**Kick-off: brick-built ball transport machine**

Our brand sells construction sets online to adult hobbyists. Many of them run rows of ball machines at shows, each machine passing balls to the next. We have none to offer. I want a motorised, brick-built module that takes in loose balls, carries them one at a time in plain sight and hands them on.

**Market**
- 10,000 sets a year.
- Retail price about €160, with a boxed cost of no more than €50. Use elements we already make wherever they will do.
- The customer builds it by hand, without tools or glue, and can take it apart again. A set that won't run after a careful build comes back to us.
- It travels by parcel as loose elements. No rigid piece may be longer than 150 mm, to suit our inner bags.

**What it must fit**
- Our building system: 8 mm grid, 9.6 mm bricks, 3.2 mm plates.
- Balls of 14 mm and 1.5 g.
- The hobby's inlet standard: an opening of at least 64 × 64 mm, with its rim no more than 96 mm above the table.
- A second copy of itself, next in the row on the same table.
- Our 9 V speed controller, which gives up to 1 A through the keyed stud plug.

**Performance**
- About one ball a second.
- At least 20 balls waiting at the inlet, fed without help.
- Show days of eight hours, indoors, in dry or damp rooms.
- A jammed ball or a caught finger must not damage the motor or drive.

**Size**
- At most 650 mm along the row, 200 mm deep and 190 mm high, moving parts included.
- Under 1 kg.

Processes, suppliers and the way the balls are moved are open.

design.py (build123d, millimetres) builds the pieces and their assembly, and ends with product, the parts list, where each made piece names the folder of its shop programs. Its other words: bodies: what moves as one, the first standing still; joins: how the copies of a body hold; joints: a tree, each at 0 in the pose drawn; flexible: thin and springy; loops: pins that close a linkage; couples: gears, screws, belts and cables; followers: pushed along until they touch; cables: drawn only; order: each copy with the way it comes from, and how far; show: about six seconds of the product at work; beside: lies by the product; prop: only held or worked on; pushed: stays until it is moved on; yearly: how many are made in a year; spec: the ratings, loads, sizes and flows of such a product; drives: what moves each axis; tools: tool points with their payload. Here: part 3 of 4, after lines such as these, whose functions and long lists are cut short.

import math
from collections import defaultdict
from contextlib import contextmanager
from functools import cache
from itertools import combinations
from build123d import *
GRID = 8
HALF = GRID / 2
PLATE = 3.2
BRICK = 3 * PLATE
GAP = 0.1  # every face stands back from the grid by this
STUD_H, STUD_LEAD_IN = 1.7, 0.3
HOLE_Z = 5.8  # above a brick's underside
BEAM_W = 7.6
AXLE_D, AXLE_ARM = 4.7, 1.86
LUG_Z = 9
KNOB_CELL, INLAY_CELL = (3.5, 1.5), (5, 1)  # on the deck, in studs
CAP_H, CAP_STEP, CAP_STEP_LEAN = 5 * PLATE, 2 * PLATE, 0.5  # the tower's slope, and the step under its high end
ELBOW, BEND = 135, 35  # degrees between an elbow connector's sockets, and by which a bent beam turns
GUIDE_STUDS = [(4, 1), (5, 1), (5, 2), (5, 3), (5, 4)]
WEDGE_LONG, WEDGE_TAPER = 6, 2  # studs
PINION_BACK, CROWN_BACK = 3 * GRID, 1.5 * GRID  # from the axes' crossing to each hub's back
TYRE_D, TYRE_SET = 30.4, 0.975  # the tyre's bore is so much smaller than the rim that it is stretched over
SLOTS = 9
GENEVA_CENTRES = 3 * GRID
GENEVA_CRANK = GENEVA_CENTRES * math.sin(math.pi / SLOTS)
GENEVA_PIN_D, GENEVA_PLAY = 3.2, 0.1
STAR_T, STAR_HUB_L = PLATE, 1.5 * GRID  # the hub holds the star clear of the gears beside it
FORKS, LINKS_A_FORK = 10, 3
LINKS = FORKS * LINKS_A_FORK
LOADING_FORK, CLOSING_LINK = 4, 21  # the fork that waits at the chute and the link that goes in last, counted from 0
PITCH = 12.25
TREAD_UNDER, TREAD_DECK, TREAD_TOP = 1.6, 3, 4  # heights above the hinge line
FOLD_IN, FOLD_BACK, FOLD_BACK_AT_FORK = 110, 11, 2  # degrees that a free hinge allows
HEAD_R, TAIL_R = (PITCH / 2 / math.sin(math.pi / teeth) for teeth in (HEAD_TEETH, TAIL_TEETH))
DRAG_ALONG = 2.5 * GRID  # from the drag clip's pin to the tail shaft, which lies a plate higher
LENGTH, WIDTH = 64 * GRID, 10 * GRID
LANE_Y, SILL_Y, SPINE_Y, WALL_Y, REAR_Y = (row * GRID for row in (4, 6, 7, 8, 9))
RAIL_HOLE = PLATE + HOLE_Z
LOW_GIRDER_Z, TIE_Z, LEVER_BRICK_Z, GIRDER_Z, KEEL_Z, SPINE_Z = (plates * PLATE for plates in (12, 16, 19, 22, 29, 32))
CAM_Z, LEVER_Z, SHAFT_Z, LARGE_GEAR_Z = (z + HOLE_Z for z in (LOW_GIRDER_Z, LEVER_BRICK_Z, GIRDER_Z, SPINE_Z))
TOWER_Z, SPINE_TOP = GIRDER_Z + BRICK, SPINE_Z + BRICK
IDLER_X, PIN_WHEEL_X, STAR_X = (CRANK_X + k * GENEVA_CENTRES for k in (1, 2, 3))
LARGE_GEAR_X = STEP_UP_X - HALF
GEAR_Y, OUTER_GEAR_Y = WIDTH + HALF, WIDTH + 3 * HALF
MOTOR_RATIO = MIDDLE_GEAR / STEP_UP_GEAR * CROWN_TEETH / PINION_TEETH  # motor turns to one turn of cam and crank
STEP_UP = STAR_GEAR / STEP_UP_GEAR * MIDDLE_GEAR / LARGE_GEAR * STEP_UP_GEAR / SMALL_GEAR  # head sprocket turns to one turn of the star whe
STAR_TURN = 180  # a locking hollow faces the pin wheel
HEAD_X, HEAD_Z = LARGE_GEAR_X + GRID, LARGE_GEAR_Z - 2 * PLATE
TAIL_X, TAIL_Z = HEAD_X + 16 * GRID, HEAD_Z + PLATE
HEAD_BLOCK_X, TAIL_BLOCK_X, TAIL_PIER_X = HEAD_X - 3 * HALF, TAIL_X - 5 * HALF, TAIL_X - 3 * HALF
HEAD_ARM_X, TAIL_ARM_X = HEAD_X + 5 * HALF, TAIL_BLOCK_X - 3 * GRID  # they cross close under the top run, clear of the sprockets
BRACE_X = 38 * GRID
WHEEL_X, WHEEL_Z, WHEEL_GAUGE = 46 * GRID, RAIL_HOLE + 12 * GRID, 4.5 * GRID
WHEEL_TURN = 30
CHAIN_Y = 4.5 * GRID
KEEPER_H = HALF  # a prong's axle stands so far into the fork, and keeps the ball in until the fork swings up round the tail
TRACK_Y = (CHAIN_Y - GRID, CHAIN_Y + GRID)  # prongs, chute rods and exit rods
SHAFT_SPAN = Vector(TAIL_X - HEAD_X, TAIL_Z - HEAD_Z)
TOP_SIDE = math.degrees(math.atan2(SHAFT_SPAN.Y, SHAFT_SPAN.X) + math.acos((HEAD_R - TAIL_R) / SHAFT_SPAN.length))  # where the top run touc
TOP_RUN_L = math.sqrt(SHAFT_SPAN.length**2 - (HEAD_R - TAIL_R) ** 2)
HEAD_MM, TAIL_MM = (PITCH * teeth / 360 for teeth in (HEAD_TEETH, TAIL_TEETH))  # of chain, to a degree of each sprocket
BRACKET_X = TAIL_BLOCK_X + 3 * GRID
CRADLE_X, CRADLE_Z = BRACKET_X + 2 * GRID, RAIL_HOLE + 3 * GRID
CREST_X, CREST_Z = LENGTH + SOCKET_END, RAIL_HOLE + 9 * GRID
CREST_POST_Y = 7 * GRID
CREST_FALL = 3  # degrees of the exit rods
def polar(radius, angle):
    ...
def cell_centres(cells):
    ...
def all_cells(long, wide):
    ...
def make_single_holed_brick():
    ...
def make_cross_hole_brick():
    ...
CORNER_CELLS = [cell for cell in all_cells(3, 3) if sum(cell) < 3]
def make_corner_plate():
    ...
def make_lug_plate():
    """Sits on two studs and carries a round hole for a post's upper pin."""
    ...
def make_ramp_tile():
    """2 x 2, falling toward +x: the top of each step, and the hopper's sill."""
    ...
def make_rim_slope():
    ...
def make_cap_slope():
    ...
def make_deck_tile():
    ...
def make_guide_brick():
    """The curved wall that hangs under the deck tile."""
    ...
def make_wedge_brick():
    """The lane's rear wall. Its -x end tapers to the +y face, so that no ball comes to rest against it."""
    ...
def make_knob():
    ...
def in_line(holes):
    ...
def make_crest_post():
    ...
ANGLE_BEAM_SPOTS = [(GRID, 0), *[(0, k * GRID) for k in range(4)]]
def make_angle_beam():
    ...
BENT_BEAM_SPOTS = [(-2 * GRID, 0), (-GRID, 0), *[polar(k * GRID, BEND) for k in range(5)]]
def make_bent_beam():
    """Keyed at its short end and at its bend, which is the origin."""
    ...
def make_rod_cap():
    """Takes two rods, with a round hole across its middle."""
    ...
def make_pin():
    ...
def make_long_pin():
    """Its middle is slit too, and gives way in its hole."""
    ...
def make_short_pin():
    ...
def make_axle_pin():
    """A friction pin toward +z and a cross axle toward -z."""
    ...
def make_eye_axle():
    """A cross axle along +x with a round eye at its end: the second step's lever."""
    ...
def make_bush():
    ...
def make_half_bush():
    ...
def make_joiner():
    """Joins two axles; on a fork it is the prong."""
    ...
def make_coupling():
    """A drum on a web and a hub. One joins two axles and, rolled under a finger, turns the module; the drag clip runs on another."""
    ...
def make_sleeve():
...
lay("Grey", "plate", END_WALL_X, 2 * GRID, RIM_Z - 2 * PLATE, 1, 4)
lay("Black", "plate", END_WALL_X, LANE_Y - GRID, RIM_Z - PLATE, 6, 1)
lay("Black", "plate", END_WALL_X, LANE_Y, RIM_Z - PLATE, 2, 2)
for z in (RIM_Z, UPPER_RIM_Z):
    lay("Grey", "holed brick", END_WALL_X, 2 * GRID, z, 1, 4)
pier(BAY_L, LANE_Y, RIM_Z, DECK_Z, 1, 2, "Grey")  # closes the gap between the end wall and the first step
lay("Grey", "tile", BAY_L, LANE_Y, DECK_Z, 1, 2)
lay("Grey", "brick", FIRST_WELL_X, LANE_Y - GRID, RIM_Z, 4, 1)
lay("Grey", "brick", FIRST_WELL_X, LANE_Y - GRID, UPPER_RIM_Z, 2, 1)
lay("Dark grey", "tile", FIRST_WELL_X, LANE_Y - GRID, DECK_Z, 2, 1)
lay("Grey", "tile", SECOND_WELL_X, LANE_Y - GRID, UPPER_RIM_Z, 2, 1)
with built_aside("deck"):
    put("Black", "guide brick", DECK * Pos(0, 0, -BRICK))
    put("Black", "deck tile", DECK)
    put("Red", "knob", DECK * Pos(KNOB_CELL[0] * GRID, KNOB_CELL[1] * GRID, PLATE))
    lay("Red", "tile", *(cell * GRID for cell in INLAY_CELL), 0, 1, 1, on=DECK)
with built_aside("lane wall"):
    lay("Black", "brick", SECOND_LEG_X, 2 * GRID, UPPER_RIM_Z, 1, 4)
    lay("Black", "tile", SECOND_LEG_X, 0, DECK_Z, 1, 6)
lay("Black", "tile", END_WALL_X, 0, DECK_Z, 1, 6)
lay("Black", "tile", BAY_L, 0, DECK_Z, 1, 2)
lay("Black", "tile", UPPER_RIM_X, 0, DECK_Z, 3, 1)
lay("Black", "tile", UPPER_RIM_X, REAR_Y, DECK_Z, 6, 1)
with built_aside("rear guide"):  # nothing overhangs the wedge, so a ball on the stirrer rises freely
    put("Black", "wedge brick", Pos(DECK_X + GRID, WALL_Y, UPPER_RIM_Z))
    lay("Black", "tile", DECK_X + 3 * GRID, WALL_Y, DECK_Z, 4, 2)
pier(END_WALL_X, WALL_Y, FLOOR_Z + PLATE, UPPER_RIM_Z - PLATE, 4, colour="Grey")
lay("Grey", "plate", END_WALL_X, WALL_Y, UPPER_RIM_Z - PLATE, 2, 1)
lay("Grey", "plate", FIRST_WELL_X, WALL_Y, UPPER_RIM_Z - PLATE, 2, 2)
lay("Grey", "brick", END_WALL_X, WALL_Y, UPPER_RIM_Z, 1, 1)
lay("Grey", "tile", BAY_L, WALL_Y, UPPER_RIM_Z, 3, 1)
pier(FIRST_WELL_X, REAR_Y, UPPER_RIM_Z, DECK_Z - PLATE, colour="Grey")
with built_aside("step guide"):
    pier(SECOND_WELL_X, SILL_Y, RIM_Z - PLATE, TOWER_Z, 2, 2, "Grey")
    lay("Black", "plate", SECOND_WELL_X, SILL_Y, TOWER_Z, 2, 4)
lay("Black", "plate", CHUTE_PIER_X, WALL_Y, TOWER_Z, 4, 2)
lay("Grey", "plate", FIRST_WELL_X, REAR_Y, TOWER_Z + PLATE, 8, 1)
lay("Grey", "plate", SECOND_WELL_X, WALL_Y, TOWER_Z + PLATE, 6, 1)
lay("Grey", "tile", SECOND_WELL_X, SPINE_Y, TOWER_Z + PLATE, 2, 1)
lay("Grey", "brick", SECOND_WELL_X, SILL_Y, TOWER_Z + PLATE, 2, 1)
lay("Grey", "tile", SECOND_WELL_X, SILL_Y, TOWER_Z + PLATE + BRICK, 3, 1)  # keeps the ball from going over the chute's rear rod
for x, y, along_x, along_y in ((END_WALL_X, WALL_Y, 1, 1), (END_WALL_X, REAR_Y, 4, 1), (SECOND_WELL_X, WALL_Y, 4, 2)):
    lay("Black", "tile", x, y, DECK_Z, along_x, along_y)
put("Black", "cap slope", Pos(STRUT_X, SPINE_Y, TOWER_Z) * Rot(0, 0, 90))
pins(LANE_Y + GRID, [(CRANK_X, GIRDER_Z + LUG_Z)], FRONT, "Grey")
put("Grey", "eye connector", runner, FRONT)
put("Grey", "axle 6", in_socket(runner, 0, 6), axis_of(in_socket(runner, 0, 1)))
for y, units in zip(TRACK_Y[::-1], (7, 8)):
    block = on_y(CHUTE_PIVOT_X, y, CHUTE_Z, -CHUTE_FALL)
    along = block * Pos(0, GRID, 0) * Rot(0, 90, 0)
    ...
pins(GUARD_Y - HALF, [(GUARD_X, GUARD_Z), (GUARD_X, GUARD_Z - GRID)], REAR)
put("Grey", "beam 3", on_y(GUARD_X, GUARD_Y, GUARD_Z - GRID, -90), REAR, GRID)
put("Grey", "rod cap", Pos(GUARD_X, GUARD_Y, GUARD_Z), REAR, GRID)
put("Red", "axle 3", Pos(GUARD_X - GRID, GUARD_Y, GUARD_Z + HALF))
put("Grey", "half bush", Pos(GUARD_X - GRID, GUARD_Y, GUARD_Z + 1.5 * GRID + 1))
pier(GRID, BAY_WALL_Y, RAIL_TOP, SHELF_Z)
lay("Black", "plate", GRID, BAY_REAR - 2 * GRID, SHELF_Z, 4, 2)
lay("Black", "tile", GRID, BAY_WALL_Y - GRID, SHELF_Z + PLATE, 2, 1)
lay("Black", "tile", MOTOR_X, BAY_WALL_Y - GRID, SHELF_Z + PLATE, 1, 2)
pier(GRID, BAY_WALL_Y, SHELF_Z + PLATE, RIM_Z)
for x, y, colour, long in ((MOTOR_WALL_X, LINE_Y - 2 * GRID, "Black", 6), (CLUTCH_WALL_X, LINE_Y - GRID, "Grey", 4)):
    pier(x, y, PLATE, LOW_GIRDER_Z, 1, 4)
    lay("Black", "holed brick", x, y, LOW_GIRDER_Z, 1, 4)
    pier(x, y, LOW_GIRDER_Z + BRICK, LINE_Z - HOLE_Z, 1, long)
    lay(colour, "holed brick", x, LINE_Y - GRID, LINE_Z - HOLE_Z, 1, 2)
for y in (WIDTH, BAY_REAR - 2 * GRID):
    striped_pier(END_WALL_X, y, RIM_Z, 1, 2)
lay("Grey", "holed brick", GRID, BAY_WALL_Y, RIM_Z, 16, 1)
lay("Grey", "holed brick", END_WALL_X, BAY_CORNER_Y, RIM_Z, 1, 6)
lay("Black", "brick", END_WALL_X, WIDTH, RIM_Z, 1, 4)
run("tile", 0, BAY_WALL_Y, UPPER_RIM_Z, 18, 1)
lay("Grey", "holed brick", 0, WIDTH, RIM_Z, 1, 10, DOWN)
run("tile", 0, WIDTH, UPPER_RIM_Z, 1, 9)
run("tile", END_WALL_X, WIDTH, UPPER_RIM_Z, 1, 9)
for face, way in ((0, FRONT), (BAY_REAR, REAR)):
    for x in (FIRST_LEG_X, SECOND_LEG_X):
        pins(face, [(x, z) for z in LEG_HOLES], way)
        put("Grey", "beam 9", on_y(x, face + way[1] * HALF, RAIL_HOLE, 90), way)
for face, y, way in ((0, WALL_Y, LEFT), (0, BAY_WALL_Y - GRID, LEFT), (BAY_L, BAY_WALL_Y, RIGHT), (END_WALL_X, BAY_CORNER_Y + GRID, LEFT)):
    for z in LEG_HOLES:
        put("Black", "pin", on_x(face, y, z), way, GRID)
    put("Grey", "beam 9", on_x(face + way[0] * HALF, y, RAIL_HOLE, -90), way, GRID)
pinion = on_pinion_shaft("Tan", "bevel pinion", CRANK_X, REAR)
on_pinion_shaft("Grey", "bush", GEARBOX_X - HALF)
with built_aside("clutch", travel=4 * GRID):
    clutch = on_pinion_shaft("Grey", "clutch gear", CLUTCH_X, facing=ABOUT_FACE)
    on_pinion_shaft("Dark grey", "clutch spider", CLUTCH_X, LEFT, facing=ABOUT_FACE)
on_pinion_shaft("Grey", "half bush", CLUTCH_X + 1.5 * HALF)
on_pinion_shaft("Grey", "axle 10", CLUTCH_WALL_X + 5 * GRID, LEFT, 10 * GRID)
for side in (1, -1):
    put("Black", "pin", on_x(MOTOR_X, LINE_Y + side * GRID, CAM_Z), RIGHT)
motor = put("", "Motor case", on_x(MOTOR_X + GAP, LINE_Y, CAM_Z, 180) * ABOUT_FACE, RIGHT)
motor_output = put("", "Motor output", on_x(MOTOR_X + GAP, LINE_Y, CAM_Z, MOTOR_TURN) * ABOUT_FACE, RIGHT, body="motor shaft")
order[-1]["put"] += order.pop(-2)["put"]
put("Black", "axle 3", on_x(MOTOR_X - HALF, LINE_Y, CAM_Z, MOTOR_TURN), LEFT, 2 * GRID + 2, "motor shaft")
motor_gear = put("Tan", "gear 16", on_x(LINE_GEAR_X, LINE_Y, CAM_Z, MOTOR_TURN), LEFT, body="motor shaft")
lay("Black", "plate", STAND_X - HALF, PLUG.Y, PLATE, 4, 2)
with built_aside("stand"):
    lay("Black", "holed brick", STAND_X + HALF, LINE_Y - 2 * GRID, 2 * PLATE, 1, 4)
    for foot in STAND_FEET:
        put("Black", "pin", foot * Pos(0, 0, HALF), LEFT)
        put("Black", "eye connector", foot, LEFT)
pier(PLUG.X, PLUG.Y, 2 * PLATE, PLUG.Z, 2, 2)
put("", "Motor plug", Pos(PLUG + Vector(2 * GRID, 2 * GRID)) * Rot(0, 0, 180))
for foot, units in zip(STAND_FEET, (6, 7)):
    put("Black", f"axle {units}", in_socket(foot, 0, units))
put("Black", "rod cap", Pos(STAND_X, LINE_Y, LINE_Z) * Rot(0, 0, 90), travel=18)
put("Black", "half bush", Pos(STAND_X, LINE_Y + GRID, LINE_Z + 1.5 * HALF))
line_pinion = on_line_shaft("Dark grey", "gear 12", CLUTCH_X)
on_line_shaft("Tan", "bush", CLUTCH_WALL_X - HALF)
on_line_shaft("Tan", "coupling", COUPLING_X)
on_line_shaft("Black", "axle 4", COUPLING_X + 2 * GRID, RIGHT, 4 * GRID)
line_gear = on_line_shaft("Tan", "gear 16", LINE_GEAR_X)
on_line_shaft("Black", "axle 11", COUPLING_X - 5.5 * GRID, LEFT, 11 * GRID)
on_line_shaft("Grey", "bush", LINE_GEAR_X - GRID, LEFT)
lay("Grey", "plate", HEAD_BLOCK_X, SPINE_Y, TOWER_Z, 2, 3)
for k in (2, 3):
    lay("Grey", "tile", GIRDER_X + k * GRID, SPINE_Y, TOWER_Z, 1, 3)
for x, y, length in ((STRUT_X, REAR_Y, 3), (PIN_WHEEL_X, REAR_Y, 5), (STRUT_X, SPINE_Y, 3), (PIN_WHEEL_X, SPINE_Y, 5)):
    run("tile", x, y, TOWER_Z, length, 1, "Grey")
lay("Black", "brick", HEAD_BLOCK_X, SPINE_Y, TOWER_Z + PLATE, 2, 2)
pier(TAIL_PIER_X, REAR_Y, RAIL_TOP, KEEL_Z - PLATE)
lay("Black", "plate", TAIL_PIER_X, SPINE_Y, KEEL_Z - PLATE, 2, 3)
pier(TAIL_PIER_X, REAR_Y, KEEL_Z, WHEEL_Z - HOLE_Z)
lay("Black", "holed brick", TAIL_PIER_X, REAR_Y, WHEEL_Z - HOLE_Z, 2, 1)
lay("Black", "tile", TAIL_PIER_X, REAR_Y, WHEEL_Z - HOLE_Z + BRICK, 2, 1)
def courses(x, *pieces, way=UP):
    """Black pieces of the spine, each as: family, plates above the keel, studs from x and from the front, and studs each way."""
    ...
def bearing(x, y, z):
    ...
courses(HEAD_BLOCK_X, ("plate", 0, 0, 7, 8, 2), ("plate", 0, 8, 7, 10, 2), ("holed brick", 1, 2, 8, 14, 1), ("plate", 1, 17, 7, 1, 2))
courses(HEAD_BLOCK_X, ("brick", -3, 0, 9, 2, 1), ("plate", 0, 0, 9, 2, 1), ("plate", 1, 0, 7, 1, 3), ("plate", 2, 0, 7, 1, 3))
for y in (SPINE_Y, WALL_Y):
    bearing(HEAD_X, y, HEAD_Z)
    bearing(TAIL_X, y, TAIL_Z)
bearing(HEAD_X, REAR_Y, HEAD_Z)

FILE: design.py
for y in (SPINE_Y, REAR_Y):
    bearing(LARGE_GEAR_X, y, LARGE_GEAR_Z)
put("Grey", "bush", on_y(LARGE_GEAR_X, WALL_Y + HALF, LARGE_GEAR_Z, LARGE_TURN), body="large gear")
shaft("Grey", 5, LARGE_GEAR_X, SPINE_Y, LARGE_GEAR_Z, LARGE_TURN, REAR, "large gear")
courses(HEAD_BLOCK_X, ("brick", 1, 2, 7, 4, 1), ("plate", 4, 1, 7, 1, 3), ("plate", 4, 2, 7, 2, 2), ("plate", 5, 1, 7, 3, 2), ("plate", 5, 1, 9, 1, 1))
courses(HEAD_BLOCK_X, ("tile", 6, 0, 7, 4, 2), ("tile", 6, 0, 9, 2, 1))
courses(TAIL_BLOCK_X, ("holed brick", 1, -3, 7, 4, 1), ("brick", 1, 1, 7, 1, 2), ("plate", 4, -1, 7, 3, 2), ("plate", 5, -1, 7, 4, 2), ("tile", 6, -1, 7, 4, 2))
courses(WHEEL_X, ("plate", 1, -2, 7, 4, 1), ("holed brick", 2, -2, 7, 4, 1), ("plate", 4, -3, 8, 6, 1), ("plate", 5, -3, 7, 6, 2), ("tile", 6, -3, 7, 4, 2), ("tile", 6, 1, 7, 2, 2))
for x in (HEAD_ARM_X, TAIL_ARM_X):
    courses(x, ("plate", 4, 0, 5, 2, 4), ("plate", 5, 0, 2, 2, 6), ("plate", 5, 0, 8, 2, 1), ("tile", 6, 0, 5, 2, 4), ("tile", 6, 0, 4, 2, 1))

# A 3-4-5 brace from the rear rail to the tail pier
BRACE = math.degrees(math.atan2(3, 4))


def brace_hole(k):
    across, up = polar(k * GRID, BRACE)
    return BRACE_X + across, RAIL_HOLE + up


pins(WIDTH, [brace_hole(20)], REAR)
for holes, first in ((5, 0), (15, 6)):
    x, z = brace_hole(first)
    put("Grey", f"beam {holes}", on_y(x, GEAR_Y, z, BRACE), REAR)
pins(WIDTH + GRID, [brace_hole(k) for k in (2, 4, 6, 8)], REAR, "Blue")
put("Grey", "beam 7", on_y(brace_hole(2)[0], GEAR_Y + GRID, brace_hole(2)[1], BRACE), REAR)

# ---------------------------------------------------------------- sprockets and the wheels under the top run
FIRST_PIN = 11 * PITCH - (HEAD_TURN - TOP_SIDE) * HEAD_MM % PITCH  # along the top run, from the head
TAIL_TURN = TOP_SIDE + (TOP_RUN_L - FIRST_PIN) / TAIL_MM


@contextmanager
def sprocket_shaft(body, element, x, z, turn, front, units):
    """Sprocket and spacers go on one by one, on the bench; the shaft then slides into its rear bearings. Gives the sprocket."""
    with built_aside(body, FRONT, units * GRID, body):
        shaft("Dark grey", units, x, front, z, turn)
        wheel = put("Black", element, on_y(x, CHAIN_Y, z, turn), FRONT, LANE_Y + 2)
        for y in range(LANE_Y - GRID, front, -GRID):
            put("Black", "bush", on_y(x, y + HALF, z, turn), FRONT, 7 * GRID + 2)
        yield wheel


with sprocket_shaft("head shaft", "sprocket", HEAD_X, HEAD_Z, HEAD_TURN, GRID, 10) as head_sprocket:
    for y in (LANE_Y + GRID, SILL_Y):
        put("Black", "bush", on_y(HEAD_X, y + HALF, HEAD_Z, HEAD_TURN), REAR, 7 * GRID + 2)

# A clip on the spine brakes a drum on the tail shaft: the top run stays taut, and the chain does not rebound into the gears' play
DRAG_PIN = (TAIL_X - DRAG_ALONG, TAIL_Z - PLATE)

drag_place = on_y(DRAG_PIN[0], SPINE_Y - HALF, DRAG_PIN[1], heading(DRAG_PIN, (TAIL_X, TAIL_Z)))
pins(SPINE_Y, [DRAG_PIN], FRONT)
with sprocket_shaft("tail shaft", "small sprocket", TAIL_X, TAIL_Z, TAIL_TURN, 2 * GRID, 7) as tail_sprocket:
    drag_drum = put("Black", "coupling", on_y(TAIL_X, SILL_Y, TAIL_Z, TAIL_TURN), REAR, 7 * GRID + 2)
    drag_clip = put("Black", "drag clip", drag_place, axis_of(drag_place * Rot(0, -90, 0)), 2 * GRID, "frame")
head_gear = put("Dark grey", "gear 8", on_y(HEAD_X, GEAR_Y, HEAD_Z, HEAD_TURN), REAR, body="head shaft")
large_pinion = put("Grey", "gear 12", on_y(LARGE_GEAR_X, GEAR_Y, LARGE_GEAR_Z, LARGE_TURN), REAR, 18, "large gear")
large_gear = put("Grey", "gear 40", on_y(LARGE_GEAR_X, OUTER_GEAR_Y, LARGE_GEAR_Z, LARGE_TURN), REAR, body="large gear")
pin_wheel = put("Dark grey", "pin wheel", on_y(PIN_WHEEL_X, OUTER_GEAR_Y, SHAFT_Z, PIN_TURN, flip=True), REAR, body="pin wheel")
star = put("Grey", "star wheel", on_y(STAR_X, GEAR_Y + HALF + STAR_HUB_L - STAR_T - GAP, SHAFT_Z, STAR_TURN), REAR, STAR_HUB_L + 2, "star wheel")


def block_face(x):
    lay("Grey", "holed brick", x, 0, SPINE_Z, 4, 1)
    lay("Black", "plate", x, 0, SPINE_TOP, 4, 2)
    lay("Black", "tile", x, 0, SPINE_TOP + PLATE, 4, 2)


# Each front block is built round its bearing and slid onto the shaft; a tile then ties it to its arm
with built_aside("head block", FRONT, LANE_Y + 2):
    courses(HEAD_BLOCK_X, ("plate", 0, 1, 1, 2, 1), ("plate", 1, 2, 1, 1, 1), ("plate", 2, 2, 0, 2, 4), ("plate", 3, 2, 1, 1, 3))
    bearing(HEAD_X, GRID, HEAD_Z)
    courses(HEAD_BLOCK_X, ("plate", 4, 1, 1, 2, 1), ("plate", 4, 2, 2, 1, 2), ("plate", 5, 1, 1, 1, 1), ("plate", 5, 2, 1, 1, 3))
    for row in (1, 2, 3):
        put("Grey", "single holed brick", Pos(HEAD_ARM_X, row * GRID, SPINE_Z) * Rot(0, 0, 90))
    block_face(HEAD_BLOCK_X)
    courses(HEAD_BLOCK_X, ("brick", 3, 0, 1, 1, 1), ("plate", 2, 0, 0, 2, 1), way=DOWN)
lay("Black", "tile", HEAD_X + HALF, 2 * GRID, SPINE_TOP, 4, 2)
with built_aside("tail block", FRONT, LANE_Y + 2):
    courses(TAIL_BLOCK_X, ("plate", 1, 0, 1, 3, 2), ("plate", 2, 0, 0, 4, 2), ("brick", 2, 0, 2, 2, 1), ("plate", 3, 0, 1, 2, 1), ("plate", 4, 0, 1, 2, 1))
    bearing(TAIL_X, 2 * GRID, TAIL_Z)
    put("Black", "cross-hole brick", Pos(BRACKET_X - GRID, GRID, SPINE_Z))
    courses(TAIL_BLOCK_X, ("plate", 5, 0, 1, 1, 3), ("plate", 5, 1, 1, 1, 1), ("plate", 5, 1, 2, 2, 1))
    block_face(TAIL_BLOCK_X)
    shaft("Dark grey", 2, BRACKET_X, -HALF, SPINE_Z + HOLE_Z)  # dowels the block's two rows together
lay("Black", "tile", TAIL_ARM_X, 2 * GRID, SPINE_TOP, 4, 2)

# The rear wheel goes in on its half of the axle; the front half then passes through post and front wheel into the joiner
tyres = []


def support_wheel(y):
    hub = on_y(WHEEL_X, y, WHEEL_Z, WHEEL_TURN)
    tyres.append([put("Grey", "pulley", hub), put("Black", "tyre", hub, REAR)])


with built_aside("rear wheel", body="support wheels"):
    support_wheel(CHAIN_Y + WHEEL_GAUGE / 2)
    shaft("Dark grey", 4, WHEEL_X, LANE_Y, WHEEL_Z, WHEEL_TURN)
    put("Black", "joiner", on_y(WHEEL_X, LANE_Y, WHEEL_Z, WHEEL_TURN), FRONT)
order[-1] = {"put": order[-1]["put"], "path": [[0, -GRID, 0], [0, 0, 4 * GRID]]}
with built_aside("front wheel", body="support wheels"):
    support_wheel(CHAIN_Y - WHEEL_GAUGE / 2)
shaft("Dark grey", 4, WHEEL_X, 0, WHEEL_Z, WHEEL_TURN, body="support wheels")
put("Grey", "half bush", on_y(WHEEL_X, 1.5 * HALF, WHEEL_Z, WHEEL_TURN), FRONT, body="support wheels")


# ---------------------------------------------------------------- the chain and its forks
def on_top_run(distance):
    """The place so far along the top run from the head."""
    return tuple(middle + out + along for middle, out, along in zip((HEAD_X, HEAD_Z), polar(HEAD_R, TOP_SIDE), polar(distance, TOP_SIDE - 90)))


def arc(centre, radius, start, end):
    steps = math.ceil(math.radians(end - start) * radius)
    return [tuple(a + b for a, b in zip(centre, polar(radius, start + (end - start) * k / steps))) for k in range(steps + 1)]


def chain_path(slack_r):
    """The hinge line, anticlockwise from the top of the head sprocket; the slack run is an arc that touches both sprockets."""
    head, tail, span = (HEAD_X, HEAD_Z), (TAIL_X, TAIL_Z), SHAFT_SPAN.length
    to_head, to_tail = slack_r - HEAD_R, slack_r - TAIL_R
    across, up = polar(to_head, heading(head, tail) + math.degrees(math.acos((to_head**2 + span**2 - to_tail**2) / (2 * to_head * span))))
    centre = (HEAD_X + across, HEAD_Z + up)
    leaves, meets = heading(centre, head) + 360, heading(centre, tail) + 360
    return [*arc(head, HEAD_R, TOP_SIDE, leaves), *arc(centre, slack_r, leaves, meets)[1:-1], *arc(tail, TAIL_R, meets, TOP_SIDE + 360), on_top_run(0)]


def step_off(path, start):
    """The hinge pins, a pitch apart along the path from start on the top run."""
    path, spots, k = [start, *path], [start], 1
    for _ in range(LINKS):
        here = spots[-1]
        while math.dist(path[k], here) < PITCH:
            k += 1
        (ax, az), (bx, bz) = path[k - 1], path[k]
        length = math.dist(path[k - 1], path[k])
        ux, uz = (bx - ax) / length, (bz - az) / length
        along, off = (here[0] - ax) * ux + (here[1] - az) * uz, (here[0] - ax) * uz - (here[1] - az) * ux
        reach = along + math.sqrt(PITCH**2 - off**2)
        spots.append((ax + ux * reach, az + uz * reach))
    return spots


def chain_pins(advance):
    """Where the pins lie once the chain has run so far; the slack run hangs as deep as closes the loop."""
    start = on_top_run(FIRST_PIN - advance % PITCH)
    slack, taut = TOP_RUN_L, 10 * TOP_RUN_L
    for _ in range(24):
        radius = math.sqrt(slack * taut)
        spots = step_off(chain_path(radius), start)
        slack, taut = (slack, radius) if spots[-1][0] < start[0] else (radius, taut)
    return [spots[(k + int(advance // PITCH)) % LINKS] for k in range(LINKS + 1)]


def link_angles(spots):
    return [heading(b, a) for a, b in zip(spots, spots[1:])]


def hinge_bends(spots):
    angles = link_angles(spots)
    return [(angles[k] - angles[k - 1] + 180) % 360 - 180 for k in range(LINKS)]


def fork(name, colour, link, body):
    """Two feet on the link, tied by a cross beam; on each a stem, an arm and a prong. The ball rides on the arms."""
    out = axis_of(link)
    foot = link * Pos(0, 0, TREAD_TOP + GAP)
    stem = 2 * GRID
    for y in (GRID, -GRID):
        put("Grey" if colour == "Black" else "Dark grey", "short pin", foot * Pos(0, y, 0), out, HALF + 1, body)
    with built_aside(name, out, HALF + 1, body):
        put(colour, "thin beam 3", foot * Pos(-GRID, -GRID, 1.5 * HALF) * Rot(0, 0, 90), out)
        for y in (GRID, -GRID):
            put("Dark grey", "axle 3.5", foot * Pos(-GRID, y, 3.5 * HALF), out)
            put(colour, "thin beam 3", foot * Pos(-GRID, y, HALF / 2), tuple(-v for v in out))
            put(colour, "sleeve", foot * Pos(-GRID, y, 2 * HALF + stem / 2) * Rot(0, 0, -45), out, 3 * GRID)
            put(colour, "thin beam 3", foot * Pos(-GRID, y, 2.5 * HALF + stem), out)
            put("Red", "axle 2", foot * Pos(GRID, y, 4 * HALF + stem - KEEPER_H), out)
            prongs[body] = put(colour, "joiner", foot * Pos(GRID, y, 5 * HALF + stem), out)


PINS = chain_pins(0)
prongs = {}
link_places = [Pos((a[0] + b[0]) / 2, CHAIN_Y, (a[1] + b[1]) / 2) * Rot(0, -angle, 0) for a, b, angle in zip(PINS, PINS[1:], link_angles(PINS))]
links = [None] * LINKS


def add_link(k):
    """Its clips snap from outside over the pins of the link before it."""
    links[k] = put("Black", "tread link", link_places[k], axis_of(link_places[k]), GRID, f"link {k + 1}")


def fork_length(n):
    """What is still missing of three links, and the fork on the middle one."""
    first = n * LINKS_A_FORK
    for k in range(first, first + LINKS_A_FORK):
        if k == LINKS - 1:  # link 1 is laid first and held up, and then snapped down over this link's pins
            add_link(0)
            add_link(k)
            order[-1]["aside"] = {links[0]: [0, 0, 2 * GRID]}
        elif k not in (0, CLOSING_LINK):
            add_link(k)
    fork(f"fork {n + 1}", ("Grey", "Black")[n % 2], link_places[first + 1], f"link {first + 2}")


# The chain is laid from the middle of its slack run. A fork is pressed onto its link on the bench, or where a sprocket backs the link
for n in [(CLOSING_LINK // LINKS_A_FORK + k) % FORKS for k in range(FORKS)]:
    if any(math.dist(PINS[n * LINKS_A_FORK + 2], (x, z)) < radius + GAP for x, z, radius in ((HEAD_X, HEAD_Z, HEAD_R), (TAIL_X, TAIL_Z, TAIL_R))):
        fork_length(n)
    else:
        with built_aside(f"chain length {n + 1}", axis_of(link_places[n * LINKS_A_FORK + (n == 0)]), GRID):
            fork_length(n)

# The last link goes in upright between the runs and snaps onto the link before it; swung down, its pins enter the next link's clips from inside
add_link(CLOSING_LINK)
along_chain = Vector(axis_of(link_places[CLOSING_LINK] * Rot(0, -90, 0)))
order[-1] = {
    "put": [links[CLOSING_LINK]],
    "turn": {"at": [PINS[CLOSING_LINK][0], CHAIN_Y, PINS[CLOSING_LINK][1]], "axis": list(FRONT), "angle": 90},
    "path": [list(along_chain * HALF), [HALF, 0, HALF], [0, -8 * GRID, 0]],
}

# ---------------------------------------------------------------- cradle, exit ramp and exit rods
# The ball bounces to rest on the bent beam, between two upright guards; the next fork's prongs kick it up the ramp
RAMP_FOOT = Vector(CRADLE_X, CRADLE_Z) + polar(GRID, BEND)
RAMP_RUN = Vector(CREST_X, CREST_Z) - RAMP_FOOT
RAMP_RISE = heading((0, 0), tuple(RAMP_RUN)) + math.degrees(math.asin(((BEAM_W + AXLE_D) / 2 + GAP) / RAMP_RUN.length))  # its rods lie on the crest's eyes
with built_aside("cradle", RIGHT, 10 * GRID):
    shaft("Black", 5, CRADLE_X, 2 * GRID, CRADLE_Z)
    put("Black", "bent beam", on_y(CRADLE_X, CHAIN_Y, CRADLE_Z), FRONT, 3 * GRID + 2)
    put("Black", "long pin", on_y(RAMP_FOOT.X, CHAIN_Y, RAMP_FOOT.Y), FRONT, 2 * GRID + 2)
    for y, way in zip(TRACK_Y, (FRONT, REAR)):
        foot, guard = on_y(RAMP_FOOT.X, y, RAMP_FOOT.Y, RAMP_RISE), on_y(CRADLE_X, y + way[1] * GRID, CRADLE_Z, 90)
        put("Black", "eye connector", foot, way)
        put("Black", "axle 9", in_socket(foot, 0, 9), axis_of(in_socket(foot, 0, 1)))
        put("Black", "bush", on_y(CRADLE_X, y, CRADLE_Z), way, 2 * GRID + 2)
        put("Black", "keyed connector", guard, way)
        put("Black", "axle 2", in_socket(guard, 0, 2))
        put("Grey" if way == FRONT else "Black", "bush", in_socket(guard, 0, 3))
for y in TRACK_Y:
    put("Black", "keyed connector", on_y(BRACKET_X, y, CRADLE_Z), DOWN)
for y in (2 * GRID, SILL_Y, SPINE_Y):
    put("Grey", "bush", on_y(BRACKET_X, y + HALF, CRADLE_Z), DOWN)
shaft("Black", 8, BRACKET_X, GRID, CRADLE_Z)
put("Blue", "axle pin", on_x(LENGTH, CREST_POST_Y + GRID, RAIL_HOLE) * Rot(180, 0, 0), RIGHT)
put("Grey", "eye connector", on_y(CREST_X, CREST_POST_Y + GRID, RAIL_HOLE, 180), RIGHT)
pins(CREST_POST_Y + HALF, [(CREST_X, RAIL_HOLE)], FRONT)
put("Grey", "crest post", on_y(CREST_X, CREST_POST_Y, RAIL_HOLE, 90), FRONT)
put("Blue", "axle pin", on_y(CREST_X, CREST_POST_Y + HALF, RAIL_HOLE + 2 * GRID), REAR)
put("Grey", "bush", on_y(CREST_X, CREST_POST_Y + GRID, RAIL_HOLE + 2 * GRID), REAR)
shaft("Dark grey", 5, CREST_X, TRACK_Y[0] - HALF, CREST_Z)
put("Black", "half bush", on_y(CREST_X, CREST_POST_Y - 1.5 * HALF, CREST_Z), FRONT, 4 * GRID)
for y in TRACK_Y[::-1]:
    crest = on_y(CREST_X, y, CREST_Z, -CREST_FALL)
    put("Black", "elbow connector", crest, FRONT, y - 2 * GRID)
    for colour, units, angle in zip(("Black", "Red"), (5.5, 2), ELBOW_SOCKETS):
        rod = in_socket(crest, angle, units)
        put(colour, f"axle {units}", rod, axis_of(rod))
    stop = in_socket(crest, -ELBOW, 2.5)
    put("Black", "half bush", stop, axis_of(stop))
    if y > CHAIN_Y:
        put("Black", "bush", on_y(CREST_X, CHAIN_Y, CREST_Z), FRONT, 2 * GRID + 2)


# ================================================================ what grips what
def fittings(element):
    """An element's studs, sockets, holes and shanks: (kind, middle, axis, length)."""
    family, _, size = element.rpartition(" ")
    along_y, along_z = (0, 1, 0), (0, 0, 1)

    def on_cells(kind, cells, z=0):
        return [(kind, (x, y, z + STUD_H / 2), along_z, STUD_H) for x, y in cell_centres(cells)]

    def bores(spots, keyed=(), length=GRID):
        return [("cross" if k in keyed else "hole", (*spot, 0), along_z, length) for k, spot in enumerate(spots)]

    def sockets(angles, keyed=()):
        return bores([(0, 0)], keyed) + [("cross", (*polar(GRID, a), 0), (*polar(1, a), 0), GRID) for a in angles]

    if family in ("tile", "plate", "brick", "holed brick"):
        wide, long = map(int, size.split("x"))
        cells = all_cells(long, wide)
        top = [] if family == "tile" else on_cells("stud", cells, PLATE if family == "plate" else BRICK)
        holes = [("hole", (k * GRID, HALF, HOLE_Z), along_y, GRID) for k in range(1, long) if family == "holed brick"]
        return on_cells("socket", cells) + top + holes
    if family == "beam":
        return bores(in_line(int(size)))
    if family == "thin beam":
        return bores(in_line(int(size)), (0, int(size) - 1), HALF)
    if family == "axle" and size != "pin":
        return [("axle", (0, 0, 0), along_z, float(size) * GRID)]
    two_by_two = on_cells("socket", all_cells(2, 2))
    return {
        "cross-hole brick": on_cells("socket", all_cells(2, 1)) + on_cells("stud", all_cells(2, 1), BRICK) + [("cross", (GRID, HALF, HOLE_Z), along_y, GRID)],
        "single holed brick": on_cells("socket", [(0, 0)]) + on_cells("stud", [(0, 0)], BRICK) + [("hole", (HALF, HALF, HOLE_Z), along_y, GRID)],
        "wedge brick": on_cells("stud", all_cells(WEDGE_LONG, 1)[WEDGE_TAPER:], BRICK),
        "corner plate": on_cells("stud", CORNER_CELLS, PLATE),
        "lug plate": on_cells("socket", all_cells(2, 1)) + [("hole", (GRID, HALF, LUG_Z), along_y, GRID)],
        "ramp tile": two_by_two,
        "cap slope": on_cells("socket", all_cells(1, 2)) + on_cells("socket", all_cells(3, 2)[2:], CAP_STEP),
        "rim slope": on_cells("socket", all_cells(3, 1)),
        "deck tile": on_cells("socket", [cell for cell in all_cells(6, 6) if cell != INLAY_CELL]) + on_cells("stud", [KNOB_CELL], PLATE),
        "guide brick": on_cells("stud", GUIDE_STUDS, BRICK),
        "knob": on_cells("socket", [(0, 0)]),
        "drag clip": bores([(0, 0)]),
        "crest post": bores(in_line(10), (9,)),
        "angle beam": bores(ANGLE_BEAM_SPOTS, (4,)),
        "bent beam": bores(BENT_BEAM_SPOTS, (0, 2)),
        "cross block": bores([(0, 0)]) + [("cross", (0, GRID, 0), (1, 0, 0), GRID)],
        "rod cap": bores([(GRID, 0), (-GRID, 0)], (0, 1)) + [("hole", (0, 0, 0), along_y, GRID)],
        "pin": [("pin", (0, 0, 0), along_z, 2 * GRID)],
        "long pin": [("pin", (0, 0, 0), along_z, 3 * GRID)],
        "short pin": [("pin", (0, 0, 0), along_z, GRID)],
        "axle pin": [("pin", (0, 0, HALF), along_z, GRID), ("axle", (0, 0, -HALF), along_z, GRID)],
        **dict.fromkeys(("joiner", "coupling"), bores([(0, 0)], (0,), 2 * GRID)),
        **dict.fromkeys(("sleeve", "tyre", "clutch gear", "eye axle", "Ball"), []),
        "eye connector": sockets(EYE_SOCKETS),
        "straight connector": sockets(STRAIGHT_SOCKETS),
        "keyed connector": sockets(EYE_SOCKETS, (0,)),
        "elbow connector": sockets(ELBOW_SOCKETS, (0,)),
        "bevel pinion": [("cross", (0, 0, HALF - PINION_BACK), along_z, GRID)],
        "bevel crown": [("cross", (0, 0, HALF - CROWN_BACK), along_z, GRID)],
        "tread link": [("hole", (0, y, TREAD_TOP / 2), along_z, HALF) for y in (GRID, -GRID)],
        "Motor case": [("hole", (x, 0, -HALF), along_z, GRID) for x in (GRID, -GRID)],
        "Motor output": [("cross", (0, 0, -HALF), along_z, GRID)],
        "Motor plug": two_by_two,
    }.get(element, bores([(0, 0)], (0,), HALF))  # bushes, gears, wheels, the crank and the cam are keyed on their axis

def grips():
    """Every stud in a socket, friction pin in a round hole and axle in a cross hole is a light press fit."""
    lines = defaultdict(list)
    for copy, (element, place, body) in elements.items():
        frame = Plane(place)
        for kind, middle, axis, length in fittings(element):
            point = frame.from_local_coords(middle)
            way = frame.from_local_coords(axis) - frame.origin
            way *= math.copysign(1, way.dot(Vector(1, 3, 7)))
            station = point.dot(way)
            line = tuple(round(v + 0.003, 1) for v in (*(point - way * station), *way))
            lines[body, line].append((kind, copy, station, length))
    pairs = set()
    for line in lines.values():
        for (kind_a, a, at_a, long_a), (kind_b, b, at_b, long_b) in combinations(line, 2):
            if {kind_a, kind_b} in ({"stud", "socket"}, {"pin", "hole"}, {"axle", "cross"}) and abs(at_a - at_b) < (long_a + long_b) / 2 - 1:
                pairs.add((a, b))
    return [[a, b, "press"] for a, b in sorted(pairs)]


# ================================================================ motion
def chain_advance(crank_run):
    """How far the chain has moved once the crankshaft has turned so many degrees."""
    turns, rest = divmod(crank_run, 360)
    entry = 90 - 180 / SLOTS
    across, up = polar(GENEVA_CRANK, max(-entry, min(entry, PIN_TURN + rest)))
    star_turn = (turns + 0.5) * 360 / SLOTS + math.degrees(math.atan2(up, GENEVA_CENTRES - across))
    lag = math.degrees(GENEVA_PLAY / 2 / math.hypot(up, GENEVA_CENTRES - across))
    return max(0, star_turn - lag) * STEP_UP * HEAD_MM


def show_frames(cycles=3, seconds=1.03):
    """The module at its working speed."""
    start = round(180 / SLOTS - 90 - PIN_TURN)
    runs = [360 * cycle + run for cycle in range(cycles) for run in (*range(start, start + 181 - 360 // SLOTS, 4), 360)]
    frames = []
    for before, crank_run in zip([0, *runs], runs):
        advance = chain_advance(crank_run if crank_run % 360 else crank_run - 1)
        bends = hinge_bends(chain_pins(advance))
        move = {"motor": round(crank_run * MOTOR_RATIO, 2), "support wheels": round(math.degrees(2 * advance / TYRE_D), 1)}
        move.update({f"hinge {k}": round(bends[k] - BENDS[k], 2) for k in range(1, LINKS) if k % (LINKS // 3)})
        frames.append({"move": move, "seconds": round((crank_run - before) / 360 * seconds, 3), "steady": True})
    return frames


def hinge(name, x, y, z, on="frame", moves=None, axis=FRONT, **more):
    return {"name": name, "type": "hinge", "on": on, "moves": moves or name, "at": [x, y, z], "axis": list(axis), **more}


def step_slide(name, x, heights, z):
    ends = [round(min(heights) - z - GAP, 1), round(max(heights) - z + GAP, 1)]
    return {"name": name, "type": "slide", "on": "frame", "moves": name, "at": [x, -HALF, z], "axis": list(UP), "range": ends}


def fold(k):
    """What hinge k allows from the pose as it stands: backward, a fork's feet meet the next link early."""
    back = FOLD_BACK_AT_FORK if k % LINKS_A_FORK else FOLD_BACK
    return [round(-back - BENDS[k], 1), round(FOLD_IN - BENDS[k], 1)]


def described(piece):
    """A piece's line in the parts list. One mould serves all colours of an element."""
    colour = next(c for c in COLOURS if piece.startswith(c))
    element = piece[len(colour) + 1 :]
    return {"folder": element.replace(" ", "_").replace("-", "_").replace(".", "_"), "material": material(element), "finish": COLOURS[colour] + (" rubber" if element == "tyre" else " plastic")}


def material(element):
    if element == "tyre":
        return "TPE"
    if element in ("gear 12", "bevel pinion", "clutch gear", "sprocket", "small sprocket", "pin wheel", "cam"):
        return "PA6"
    return "acetal (POM)" if any(word in element.split() for word in ("axle", "pin", "gear", "crown", "star", "link", "crank", "spider", "clip")) else "ABS"


COLOURS = {"Grey": "#b6b8b8", "Dark grey": "#4c4f52", "Black": "#17171a", "Blue": "#1d5fc0", "Red": "#dd3218", "Tan": "#cdbf98"}
BENDS = hinge_bends(PINS)
MOTOR = "9 V DC gear motor, medium size, two planetary stages 25:1, 400 rpm, 0.7 A stall, with resettable fuse"
BALL_SEAT = (link_places[1 + LOADING_FORK * LINKS_A_FORK] * Pos(0, 0, 2.75 * GRID)).position
CRANK_PIN = crank_pin(CRANK_TURN)
TO_HEAD = Vector(polar(1, TOP_SIDE + 90))

if __name__ == "__main__":
    shape = cache(lambda make: make())
    assembly = Compound(
        children=[
            *[place * shape(make_ball) for place in places["Ball"]],  # Ball
            *[place * shape(make_motor_case) for place in places["Motor case"]],  # Motor case
            *[place * shape(make_motor_output) for place in places["Motor output"]],  # Motor output
            *[place * shape(make_motor_plug) for place in places["Motor plug"]],  # Motor plug
            *[place * shape(make_angle_beam) for place in places["Black angle beam"]],  # Black angle beam
            *[place * shape(make_axle_2) for place in places["Black axle 2"]],  # Black axle 2
            *[place * shape(make_axle_2) for place in places["Dark grey axle 2"]],  # Dark grey axle 2
            *[place * shape(make_axle_2) for place in places["Red axle 2"]],  # Red axle 2
            *[place * shape(make_axle_3) for place in places["Black axle 3"]],  # Black axle 3
            *[place * shape(make_axle_3) for place in places["Red axle 3"]],  # Red axle 3
            *[place * shape(make_axle_3_5) for place in places["Dark grey axle 3.5"]],  # Dark grey axle 3.5
            *[place * shape(make_axle_4) for place in places["Black axle 4"]],  # Black axle 4
            *[place * shape(make_axle_4) for place in places["Dark grey axle 4"]],  # Dark grey axle 4
            *[place * shape(make_axle_4) for place in places["Grey axle 4"]],  # Grey axle 4
            *[place * shape(make_axle_5) for place in places["Black axle 5"]],  # Black axle 5
            *[place * shape(make_axle_5) for place in places["Dark grey axle 5"]],  # Dark grey axle 5
            *[place * shape(make_axle_5) for place in places["Grey axle 5"]],  # Grey axle 5
            *[place * shape(make_axle_5) for place in places["Red axle 5"]],  # Red axle 5
            *[place * shape(make_axle_5_5) for place in places["Black axle 5.5"]],  # Black axle 5.5
            *[place * shape(make_axle_5_5) for place in places["Dark grey axle 5.5"]],  # Dark grey axle 5.5
            *[place * shape(make_axle_6) for place in places["Black axle 6"]],  # Black axle 6
            *[place * shape(make_axle_6) for place in places["Dark grey axle 6"]],  # Dark grey axle 6
            *[place * shape(make_axle_6) for place in places["Grey axle 6"]],  # Grey axle 6
            *[place * shape(make_axle_7) for place in places["Black axle 7"]],  # Black axle 7
            *[place * shape(make_axle_7) for place in places["Dark grey axle 7"]],  # Dark grey axle 7
            *[place * shape(make_axle_7) for place in places["Grey axle 7"]],  # Grey axle 7
            *[place * shape(make_axle_8) for place in places["Black axle 8"]],  # Black axle 8
            *[place * shape(make_axle_8) for place in places["Dark grey axle 8"]],  # Dark grey axle 8
            *[place * shape(make_axle_8) for place in places["Grey axle 8"]],  # Grey axle 8
            *[place * shape(make_axle_9) for place in places["Black axle 9"]],  # Black axle 9
            *[place * shape(make_axle_10) for place in places["Black axle 10"]],  # Black axle 10
            *[place * shape(make_axle_10) for place in places["Dark grey axle 10"]],  # Dark grey axle 10
            *[place * shape(make_axle_10) for place in places["Grey axle 10"]],  # Grey axle 10
            *[place * shape(make_axle_11) for place in places["Black axle 11"]],  # Black axle 11
            *[place * shape(make_axle_12) for place in places["Black axle 12"]],  # Black axle 12
            *[place * shape(make_axle_pin) for place in places["Blue axle pin"]],  # Blue axle pin
            *[place * shape(make_beam_3) for place in places["Black beam 3"]],  # Black beam 3
            *[place * shape(make_beam_3) for place in places["Grey beam 3"]],  # Grey beam 3
            *[place * shape(make_beam_5) for place in places["Black beam 5"]],  # Black beam 5
            *[place * shape(make_beam_5) for place in places["Grey beam 5"]],  # Grey beam 5
            *[place * shape(make_beam_7) for place in places["Black beam 7"]],  # Black beam 7
            *[place * shape(make_beam_7) for place in places["Grey beam 7"]],  # Grey beam 7
            *[place * shape(make_beam_9) for place in places["Grey beam 9"]],  # Grey beam 9
            *[place * shape(make_beam_11) for place in places["Grey beam 11"]],  # Grey beam 11
            *[place * shape(make_beam_13) for place in places["Grey beam 13"]],  # Grey beam 13
            *[place * shape(make_beam_15) for place in places["Grey beam 15"]],  # Grey beam 15
            *[place * shape(make_bent_beam) for place in places["Black bent beam"]],  # Black bent beam
            *[place * shape(make_bevel_crown) for place in places["Black bevel crown"]],  # Black bevel crown
            *[place * shape(make_bevel_pinion) for place in places["Tan bevel pinion"]],  # Tan bevel pinion
            *[place * shape(make_brick_1x1) for place in places["Black brick 1x1"]],  # Black brick 1x1
            *[place * shape(make_brick_1x1) for place in places["Grey brick 1x1"]],  # Grey brick 1x1
            *[place * shape(make_brick_1x2) for place in places["Black brick 1x2"]],  # Black brick 1x2
            *[place * shape(make_brick_1x2) for place in places["Grey brick 1x2"]],  # Grey brick 1x2
            *[place * shape(make_brick_1x4) for place in places["Black brick 1x4"]],  # Black brick 1x4
            *[place * shape(make_brick_1x4) for place in places["Grey brick 1x4"]],  # Grey brick 1x4
            *[place * shape(make_brick_2x2) for place in places["Black brick 2x2"]],  # Black brick 2x2
            *[place * shape(make_brick_2x2) for place in places["Grey brick 2x2"]],  # Grey brick 2x2
            *[place * shape(make_brick_2x4) for place in places["Black brick 2x4"]],  # Black brick 2x4
            *[place * shape(make_bush) for place in places["Black bush"]],  # Black bush
            *[place * shape(make_bush) for place in places["Grey bush"]],  # Grey bush
            *[place * shape(make_bush) for place in places["Tan bush"]],  # Tan bush
            *[place * shape(make_cam) for place in places["Grey cam"]],  # Grey cam
            *[place * shape(make_cap_slope) for place in places["Black cap slope"]],  # Black cap slope
            *[place * shape(make_clutch_gear) for place in places["Grey clutch gear"]],  # Grey clutch gear
            *[place * shape(make_clutch_spider) for place in places["Dark grey clutch spider"]],  # Dark grey clutch spider
            *[place * shape(make_corner_plate) for place in places["Black corner plate"]],  # Black corner plate
            *[place * shape(make_coupling) for place in places["Black coupling"]],  # Black coupling
            *[place * shape(make_coupling) for place in places["Tan coupling"]],  # Tan coupling
            *[place * shape(make_crank) for place in places["Grey crank"]],  # Grey crank
            *[place * shape(make_crest_post) for place in places["Grey crest post"]],  # Grey crest post
            *[place * shape(make_cross_block) for place in places["Grey cross block"]],  # Grey cross block
            *[place * shape(make_cross_hole_brick) for place in places["Black cross-hole brick"]],  # Black cross-hole brick
            *[place * shape(make_cross_hole_brick) for place in places["Grey cross-hole brick"]],  # Grey cross-hole brick
            *[place * shape(make_deck_tile) for place in places["Black deck tile"]],  # Black deck tile
            *[place * shape(make_drag_clip) for place in places["Black drag clip"]],  # Black drag clip
            *[place * shape(make_elbow_connector) for place in places["Black elbow connector"]],  # Black elbow connector
            *[place * shape(make_eye_axle) for place in places["Black eye axle"]],  # Black eye axle
            *[place * shape(make_eye_connector) for place in places["Black eye connector"]],  # Black eye connector
            *[place * shape(make_eye_connector) for place in places["Dark grey eye connector"]],  # Dark grey eye connector
            *[place * shape(make_eye_connector) for place in places["Grey eye connector"]],  # Grey eye connector
            *[place * shape(make_gear_8) for place in places["Dark grey gear 8"]],  # Dark grey gear 8
            *[place * shape(make_gear_12) for place in places["Dark grey gear 12"]],  # Dark grey gear 12
            *[place * shape(make_gear_12) for place in places["Grey gear 12"]],  # Grey gear 12
            *[place * shape(make_gear_16) for place in places["Tan gear 16"]],  # Tan gear 16
            *[place * shape(make_gear_24) for place in places["Grey gear 24"]],  # Grey gear 24
            *[place * shape(make_gear_32) for place in places["Grey gear 32"]],  # Grey gear 32
            *[place * shape(make_gear_36) for place in places["Grey gear 36"]],  # Grey gear 36
            *[place * shape(make_gear_40) for place in places["Grey gear 40"]],  # Grey gear 40
            *[place * shape(make_guide_brick) for place in places["Black guide brick"]],  # Black guide brick
            *[place * shape(make_half_bush) for place in places["Black half bush"]],  # Black half bush
            *[place * shape(make_half_bush) for place in places["Grey half bush"]],  # Grey half bush
            *[place * shape(make_holed_brick_1x2) for place in places["Black holed brick 1x2"]],  # Black holed brick 1x2
            *[place * shape(make_holed_brick_1x2) for place in places["Grey holed brick 1x2"]],  # Grey holed brick 1x2
            *[place * shape(make_holed_brick_1x4) for place in places["Black holed brick 1x4"]],  # Black holed brick 1x4
            *[place * shape(make_holed_brick_1x4) for place in places["Grey holed brick 1x4"]],  # Grey holed brick 1x4
            *[place * shape(make_holed_brick_1x6) for place in places["Black holed brick 1x6"]],  # Black holed brick 1x6
            *[place * shape(make_holed_brick_1x6) for place in places["Grey holed brick 1x6"]],  # Grey holed brick 1x6
            *[place * shape(make_holed_brick_1x8) for place in places["Black holed brick 1x8"]],  # Black holed brick 1x8
            *[place * shape(make_holed_brick_1x10) for place in places["Grey holed brick 1x10"]],  # Grey holed brick 1x10
            *[place * shape(make_holed_brick_1x12) for place in places["Grey holed brick 1x12"]],  # Grey holed brick 1x12
            *[place * shape(make_holed_brick_1x14) for place in places["Black holed brick 1x14"]],  # Black holed brick 1x14
            *[place * shape(make_holed_brick_1x14) for place in places["Grey holed brick 1x14"]],  # Grey holed brick 1x14
            *[place * shape(make_holed_brick_1x16) for place in places["Grey holed brick 1x16"]],  # Grey holed brick 1x16
            *[place * shape(make_joiner) for place in places["Black joiner"]],  # Black joiner
            *[place * shape(make_joiner) for place in places["Grey joiner"]],  # Grey joiner
            *[place * shape(make_keyed_connector) for place in places["Black keyed connector"]],  # Black keyed connector
            *[place * shape(make_keyed_connector) for place in places["Grey keyed connector"]],  # Grey keyed connector
            *[place * shape(make_knob) for place in places["Red knob"]],  # Red knob
            *[place * shape(make_long_pin) for place in places["Black long pin"]],  # Black long pin
            *[place * shape(make_long_pin) for place in places["Blue long pin"]],  # Blue long pin
            *[place * shape(make_long_pin) for place in places["Grey long pin"]],  # Grey long pin
            *[place * shape(make_lug_plate) for place in places["Black lug plate"]],  # Black lug plate
            *[place * shape(make_lug_plate) for place in places["Grey lug plate"]],  # Grey lug plate
            *[place * shape(make_pin) for place in places["Black pin"]],  # Black pin
            *[place * shape(make_pin) for place in places["Blue pin"]],  # Blue pin
            *[place * shape(make_pin) for place in places["Grey pin"]],  # Grey pin
            *[place * shape(make_pin) for place in places["Red pin"]],  # Red pin
            *[place * shape(make_pin_wheel) for place in places["Dark grey pin wheel"]],  # Dark grey pin wheel
            *[place * shape(make_plate_1x1) for place in places["Black plate 1x1"]],  # Black plate 1x1
            *[place * shape(make_plate_1x1) for place in places["Grey plate 1x1"]],  # Grey plate 1x1
            *[place * shape(make_plate_1x1) for place in places["Red plate 1x1"]],  # Red plate 1x1
            *[place * shape(make_plate_1x2) for place in places["Black plate 1x2"]],  # Black plate 1x2
            *[place * shape(make_plate_1x2) for place in places["Grey plate 1x2"]],  # Grey plate 1x2
            *[place * shape(make_plate_1x2) for place in places["Red plate 1x2"]],  # Red plate 1x2
            *[place * shape(make_plate_1x3) for place in places["Black plate 1x3"]],  # Black plate 1x3
            *[place * shape(make_plate_1x3) for place in places["Dark grey plate 1x3"]],  # Dark grey plate 1x3
            *[place * shape(make_plate_1x3) for place in places["Grey plate 1x3"]],  # Grey plate 1x3
            *[place * shape(make_plate_1x4) for place in places["Black plate 1x4"]],  # Black plate 1x4
            *[place * shape(make_plate_1x4) for place in places["Grey plate 1x4"]],  # Grey plate 1x4
            *[place * shape(make_plate_1x6) for place in places["Black plate 1x6"]],  # Black plate 1x6
            *[place * shape(make_plate_1x6) for place in places["Grey plate 1x6"]],  # Grey plate 1x6
            *[place * shape(make_plate_1x8) for place in places["Black plate 1x8"]],  # Black plate 1x8
            *[place * shape(make_plate_1x8) for place in places["Dark grey plate 1x8"]],  # Dark grey plate 1x8
            *[place * shape(make_plate_1x8) for place in places["Grey plate 1x8"]],  # Grey plate 1x8
            *[place * shape(make_plate_2x2) for place in places["Black plate 2x2"]],  # Black plate 2x2
            *[place * shape(make_plate_2x2) for place in places["Grey plate 2x2"]],  # Grey plate 2x2
            *[place * shape(make_plate_2x3) for place in places["Black plate 2x3"]],  # Black plate 2x3
            *[place * shape(make_plate_2x3) for place in places["Grey plate 2x3"]],  # Grey plate 2x3
            *[place * shape(make_plate_2x4) for place in places["Black plate 2x4"]],  # Black plate 2x4
            *[place * shape(make_plate_2x6) for place in places["Black plate 2x6"]],  # Black plate 2x6
            *[place * shape(make_plate_2x8) for place in places["Black plate 2x8"]],  # Black plate 2x8
            *[place * shape(make_plate_2x8) for place in places["Dark grey plate 2x8"]],  # Dark grey plate 2x8
            *[place * shape(make_plate_2x10) for place in places["Black plate 2x10"]],  # Black plate 2x10
            *[place * shape(make_plate_3x6) for place in places["Dark grey plate 3x6"]],  # Dark grey plate 3x6
            *[place * shape(make_plate_8x10) for place in places["Dark grey plate 8x10"]],  # Dark grey plate 8x10
            *[place * shape(make_pulley) for place in places["Grey pulley"]],  # Grey pulley
            *[place * shape(make_ramp_tile) for place in places["Dark grey ramp tile"]],  # Dark grey ramp tile
            *[place * shape(make_rim_slope) for place in places["Black rim slope"]],  # Black rim slope
            *[place * shape(make_rod_cap) for place in places["Black rod cap"]],  # Black rod cap
            *[place * shape(make_rod_cap) for place in places["Grey rod cap"]],  # Grey rod cap
            *[place * shape(make_short_pin) for place in places["Dark grey short pin"]],  # Dark grey short pin
            *[place * shape(make_short_pin) for place in places["Grey short pin"]],  # Grey short pin
            *[place * shape(make_single_holed_brick) for place in places["Black single holed brick"]],  # Black single holed brick
            *[place * shape(make_single_holed_brick) for place in places["Grey single holed brick"]],  # Grey single holed brick
            *[place * shape(make_sleeve) for place in places["Black sleeve"]],  # Black sleeve
            *[place * shape(make_sleeve) for place in places["Grey sleeve"]],  # Grey sleeve
            *[place * shape(make_small_sprocket) for place in places["Black small sprocket"]],  # Black small sprocket
            *[place * shape(make_sprocket) for place in places["Black sprocket"]],  # Black sprocket
            *[place * shape(make_star_wheel) for place in places["Grey star wheel"]],  # Grey star wheel
            *[place * shape(make_straight_connector) for place in places["Grey straight connector"]],  # Grey straight connector
            *[place * shape(make_thin_beam_2) for place in places["Black thin beam 2"]],  # Black thin beam 2
            *[place * shape(make_thin_beam_3) for place in places["Black thin beam 3"]],  # Black thin beam 3
            *[place * shape(make_thin_beam_3) for place in places["Grey thin beam 3"]],  # Grey thin beam 3
            *[place * shape(make_thin_beam_4) for place in places["Black thin beam 4"]],  # Black thin beam 4
            *[place * shape(make_thin_beam_5) for place in places["Black thin beam 5"]],  # Black thin beam 5
            *[place * shape(make_thin_beam_5) for place in places["Grey thin beam 5"]],  # Grey thin beam 5
            *[place * shape(make_thin_beam_6) for place in places["Black thin beam 6"]],  # Black thin beam 6
            *[place * shape(make_tile_1x1) for place in places["Black tile 1x1"]],  # Black tile 1x1
            *[place * shape(make_tile_1x1) for place in places["Red tile 1x1"]],  # Red tile 1x1
            *[place * shape(make_tile_1x2) for place in places["Black tile 1x2"]],  # Black tile 1x2
            *[place * shape(make_tile_1x2) for place in places["Dark grey tile 1x2"]],  # Dark grey tile 1x2
            *[place * shape(make_tile_1x2) for place in places["Grey tile 1x2"]],  # Grey tile 1x2
            *[place * shape(make_tile_1x3) for place in places["Black tile 1x3"]],  # Black tile 1x3
            *[place * shape(make_tile_1x3) for place in places["Grey tile 1x3"]],  # Grey tile 1x3
            *[place * shape(make_tile_1x4) for place in places["Black tile 1x4"]],  # Black tile 1x4
            *[place * shape(make_tile_1x4) for place in places["Grey tile 1x4"]],  # Grey tile 1x4
            *[place * shape(make_tile_1x6) for place in places["Black tile 1x6"]],  # Black tile 1x6
            *[place * shape(make_tile_1x8) for place in places["Black tile 1x8"]],  # Black tile 1x8
            *[place * shape(make_tile_1x8) for place in places["Grey tile 1x8"]],  # Grey tile 1x8
            *[place * shape(make_tile_2x2) for place in places["Black tile 2x2"]],  # Black tile 2x2
            *[place * shape(make_tile_2x4) for place in places["Black tile 2x4"]],  # Black tile 2x4
            *[place * shape(make_tread_link) for place in places["Black tread link"]],  # Black tread link
            *[place * shape(make_tyre) for place in places["Black tyre"]],  # Black tyre
            *[place * shape(make_wedge_brick) for place in places["Black wedge brick"]],  # Black wedge brick
        ]
    )

product = {
    "name": "Ball transport module with stop-and-go fork chain",
    "yearly": 10000,  # one set of a brick maker; most of its moulds also serve the maker's other sets
    "pieces": {
        **{piece: described(piece) for piece in places if piece.startswith(tuple(COLOURS))},
        "Black drag clip": {**described("Black drag clip"), "flexible": True},
        "Ball": {"bought": "plastic ball, 14 mm", "finish": COLOURS["Tan"] + " plastic", "material": "ABS", "grams": 1.3, "prop": True},
        "Motor case": {"bought": MOTOR, "finish": COLOURS["Grey"] + " plastic", "material": "ABS", "grams": 29},
        "Motor output": {"bought": MOTOR, "finish": "#e8701c plastic", "material": "acetal (POM)", "grams": 1},
        "Motor plug": {"bought": "keyed four-pole stud plug of the motor's lead, 9 V 1 A", "finish": COLOURS["Dark grey"] + " plastic", "material": "ABS", "grams": 2},
    },
    "bodies": dict(bodies),
    "joins": [
        *grips(),
        *[[*wheel, "press"] for wheel in tyres],  # each tyre is stretched over its rim's ridge
        *[[a, b, "snap"] for a, b in zip(links, links[1:])],  # the last link snaps to the first in the same way, and is listed under loops
        [crank, big_end, "snap"],
    ],
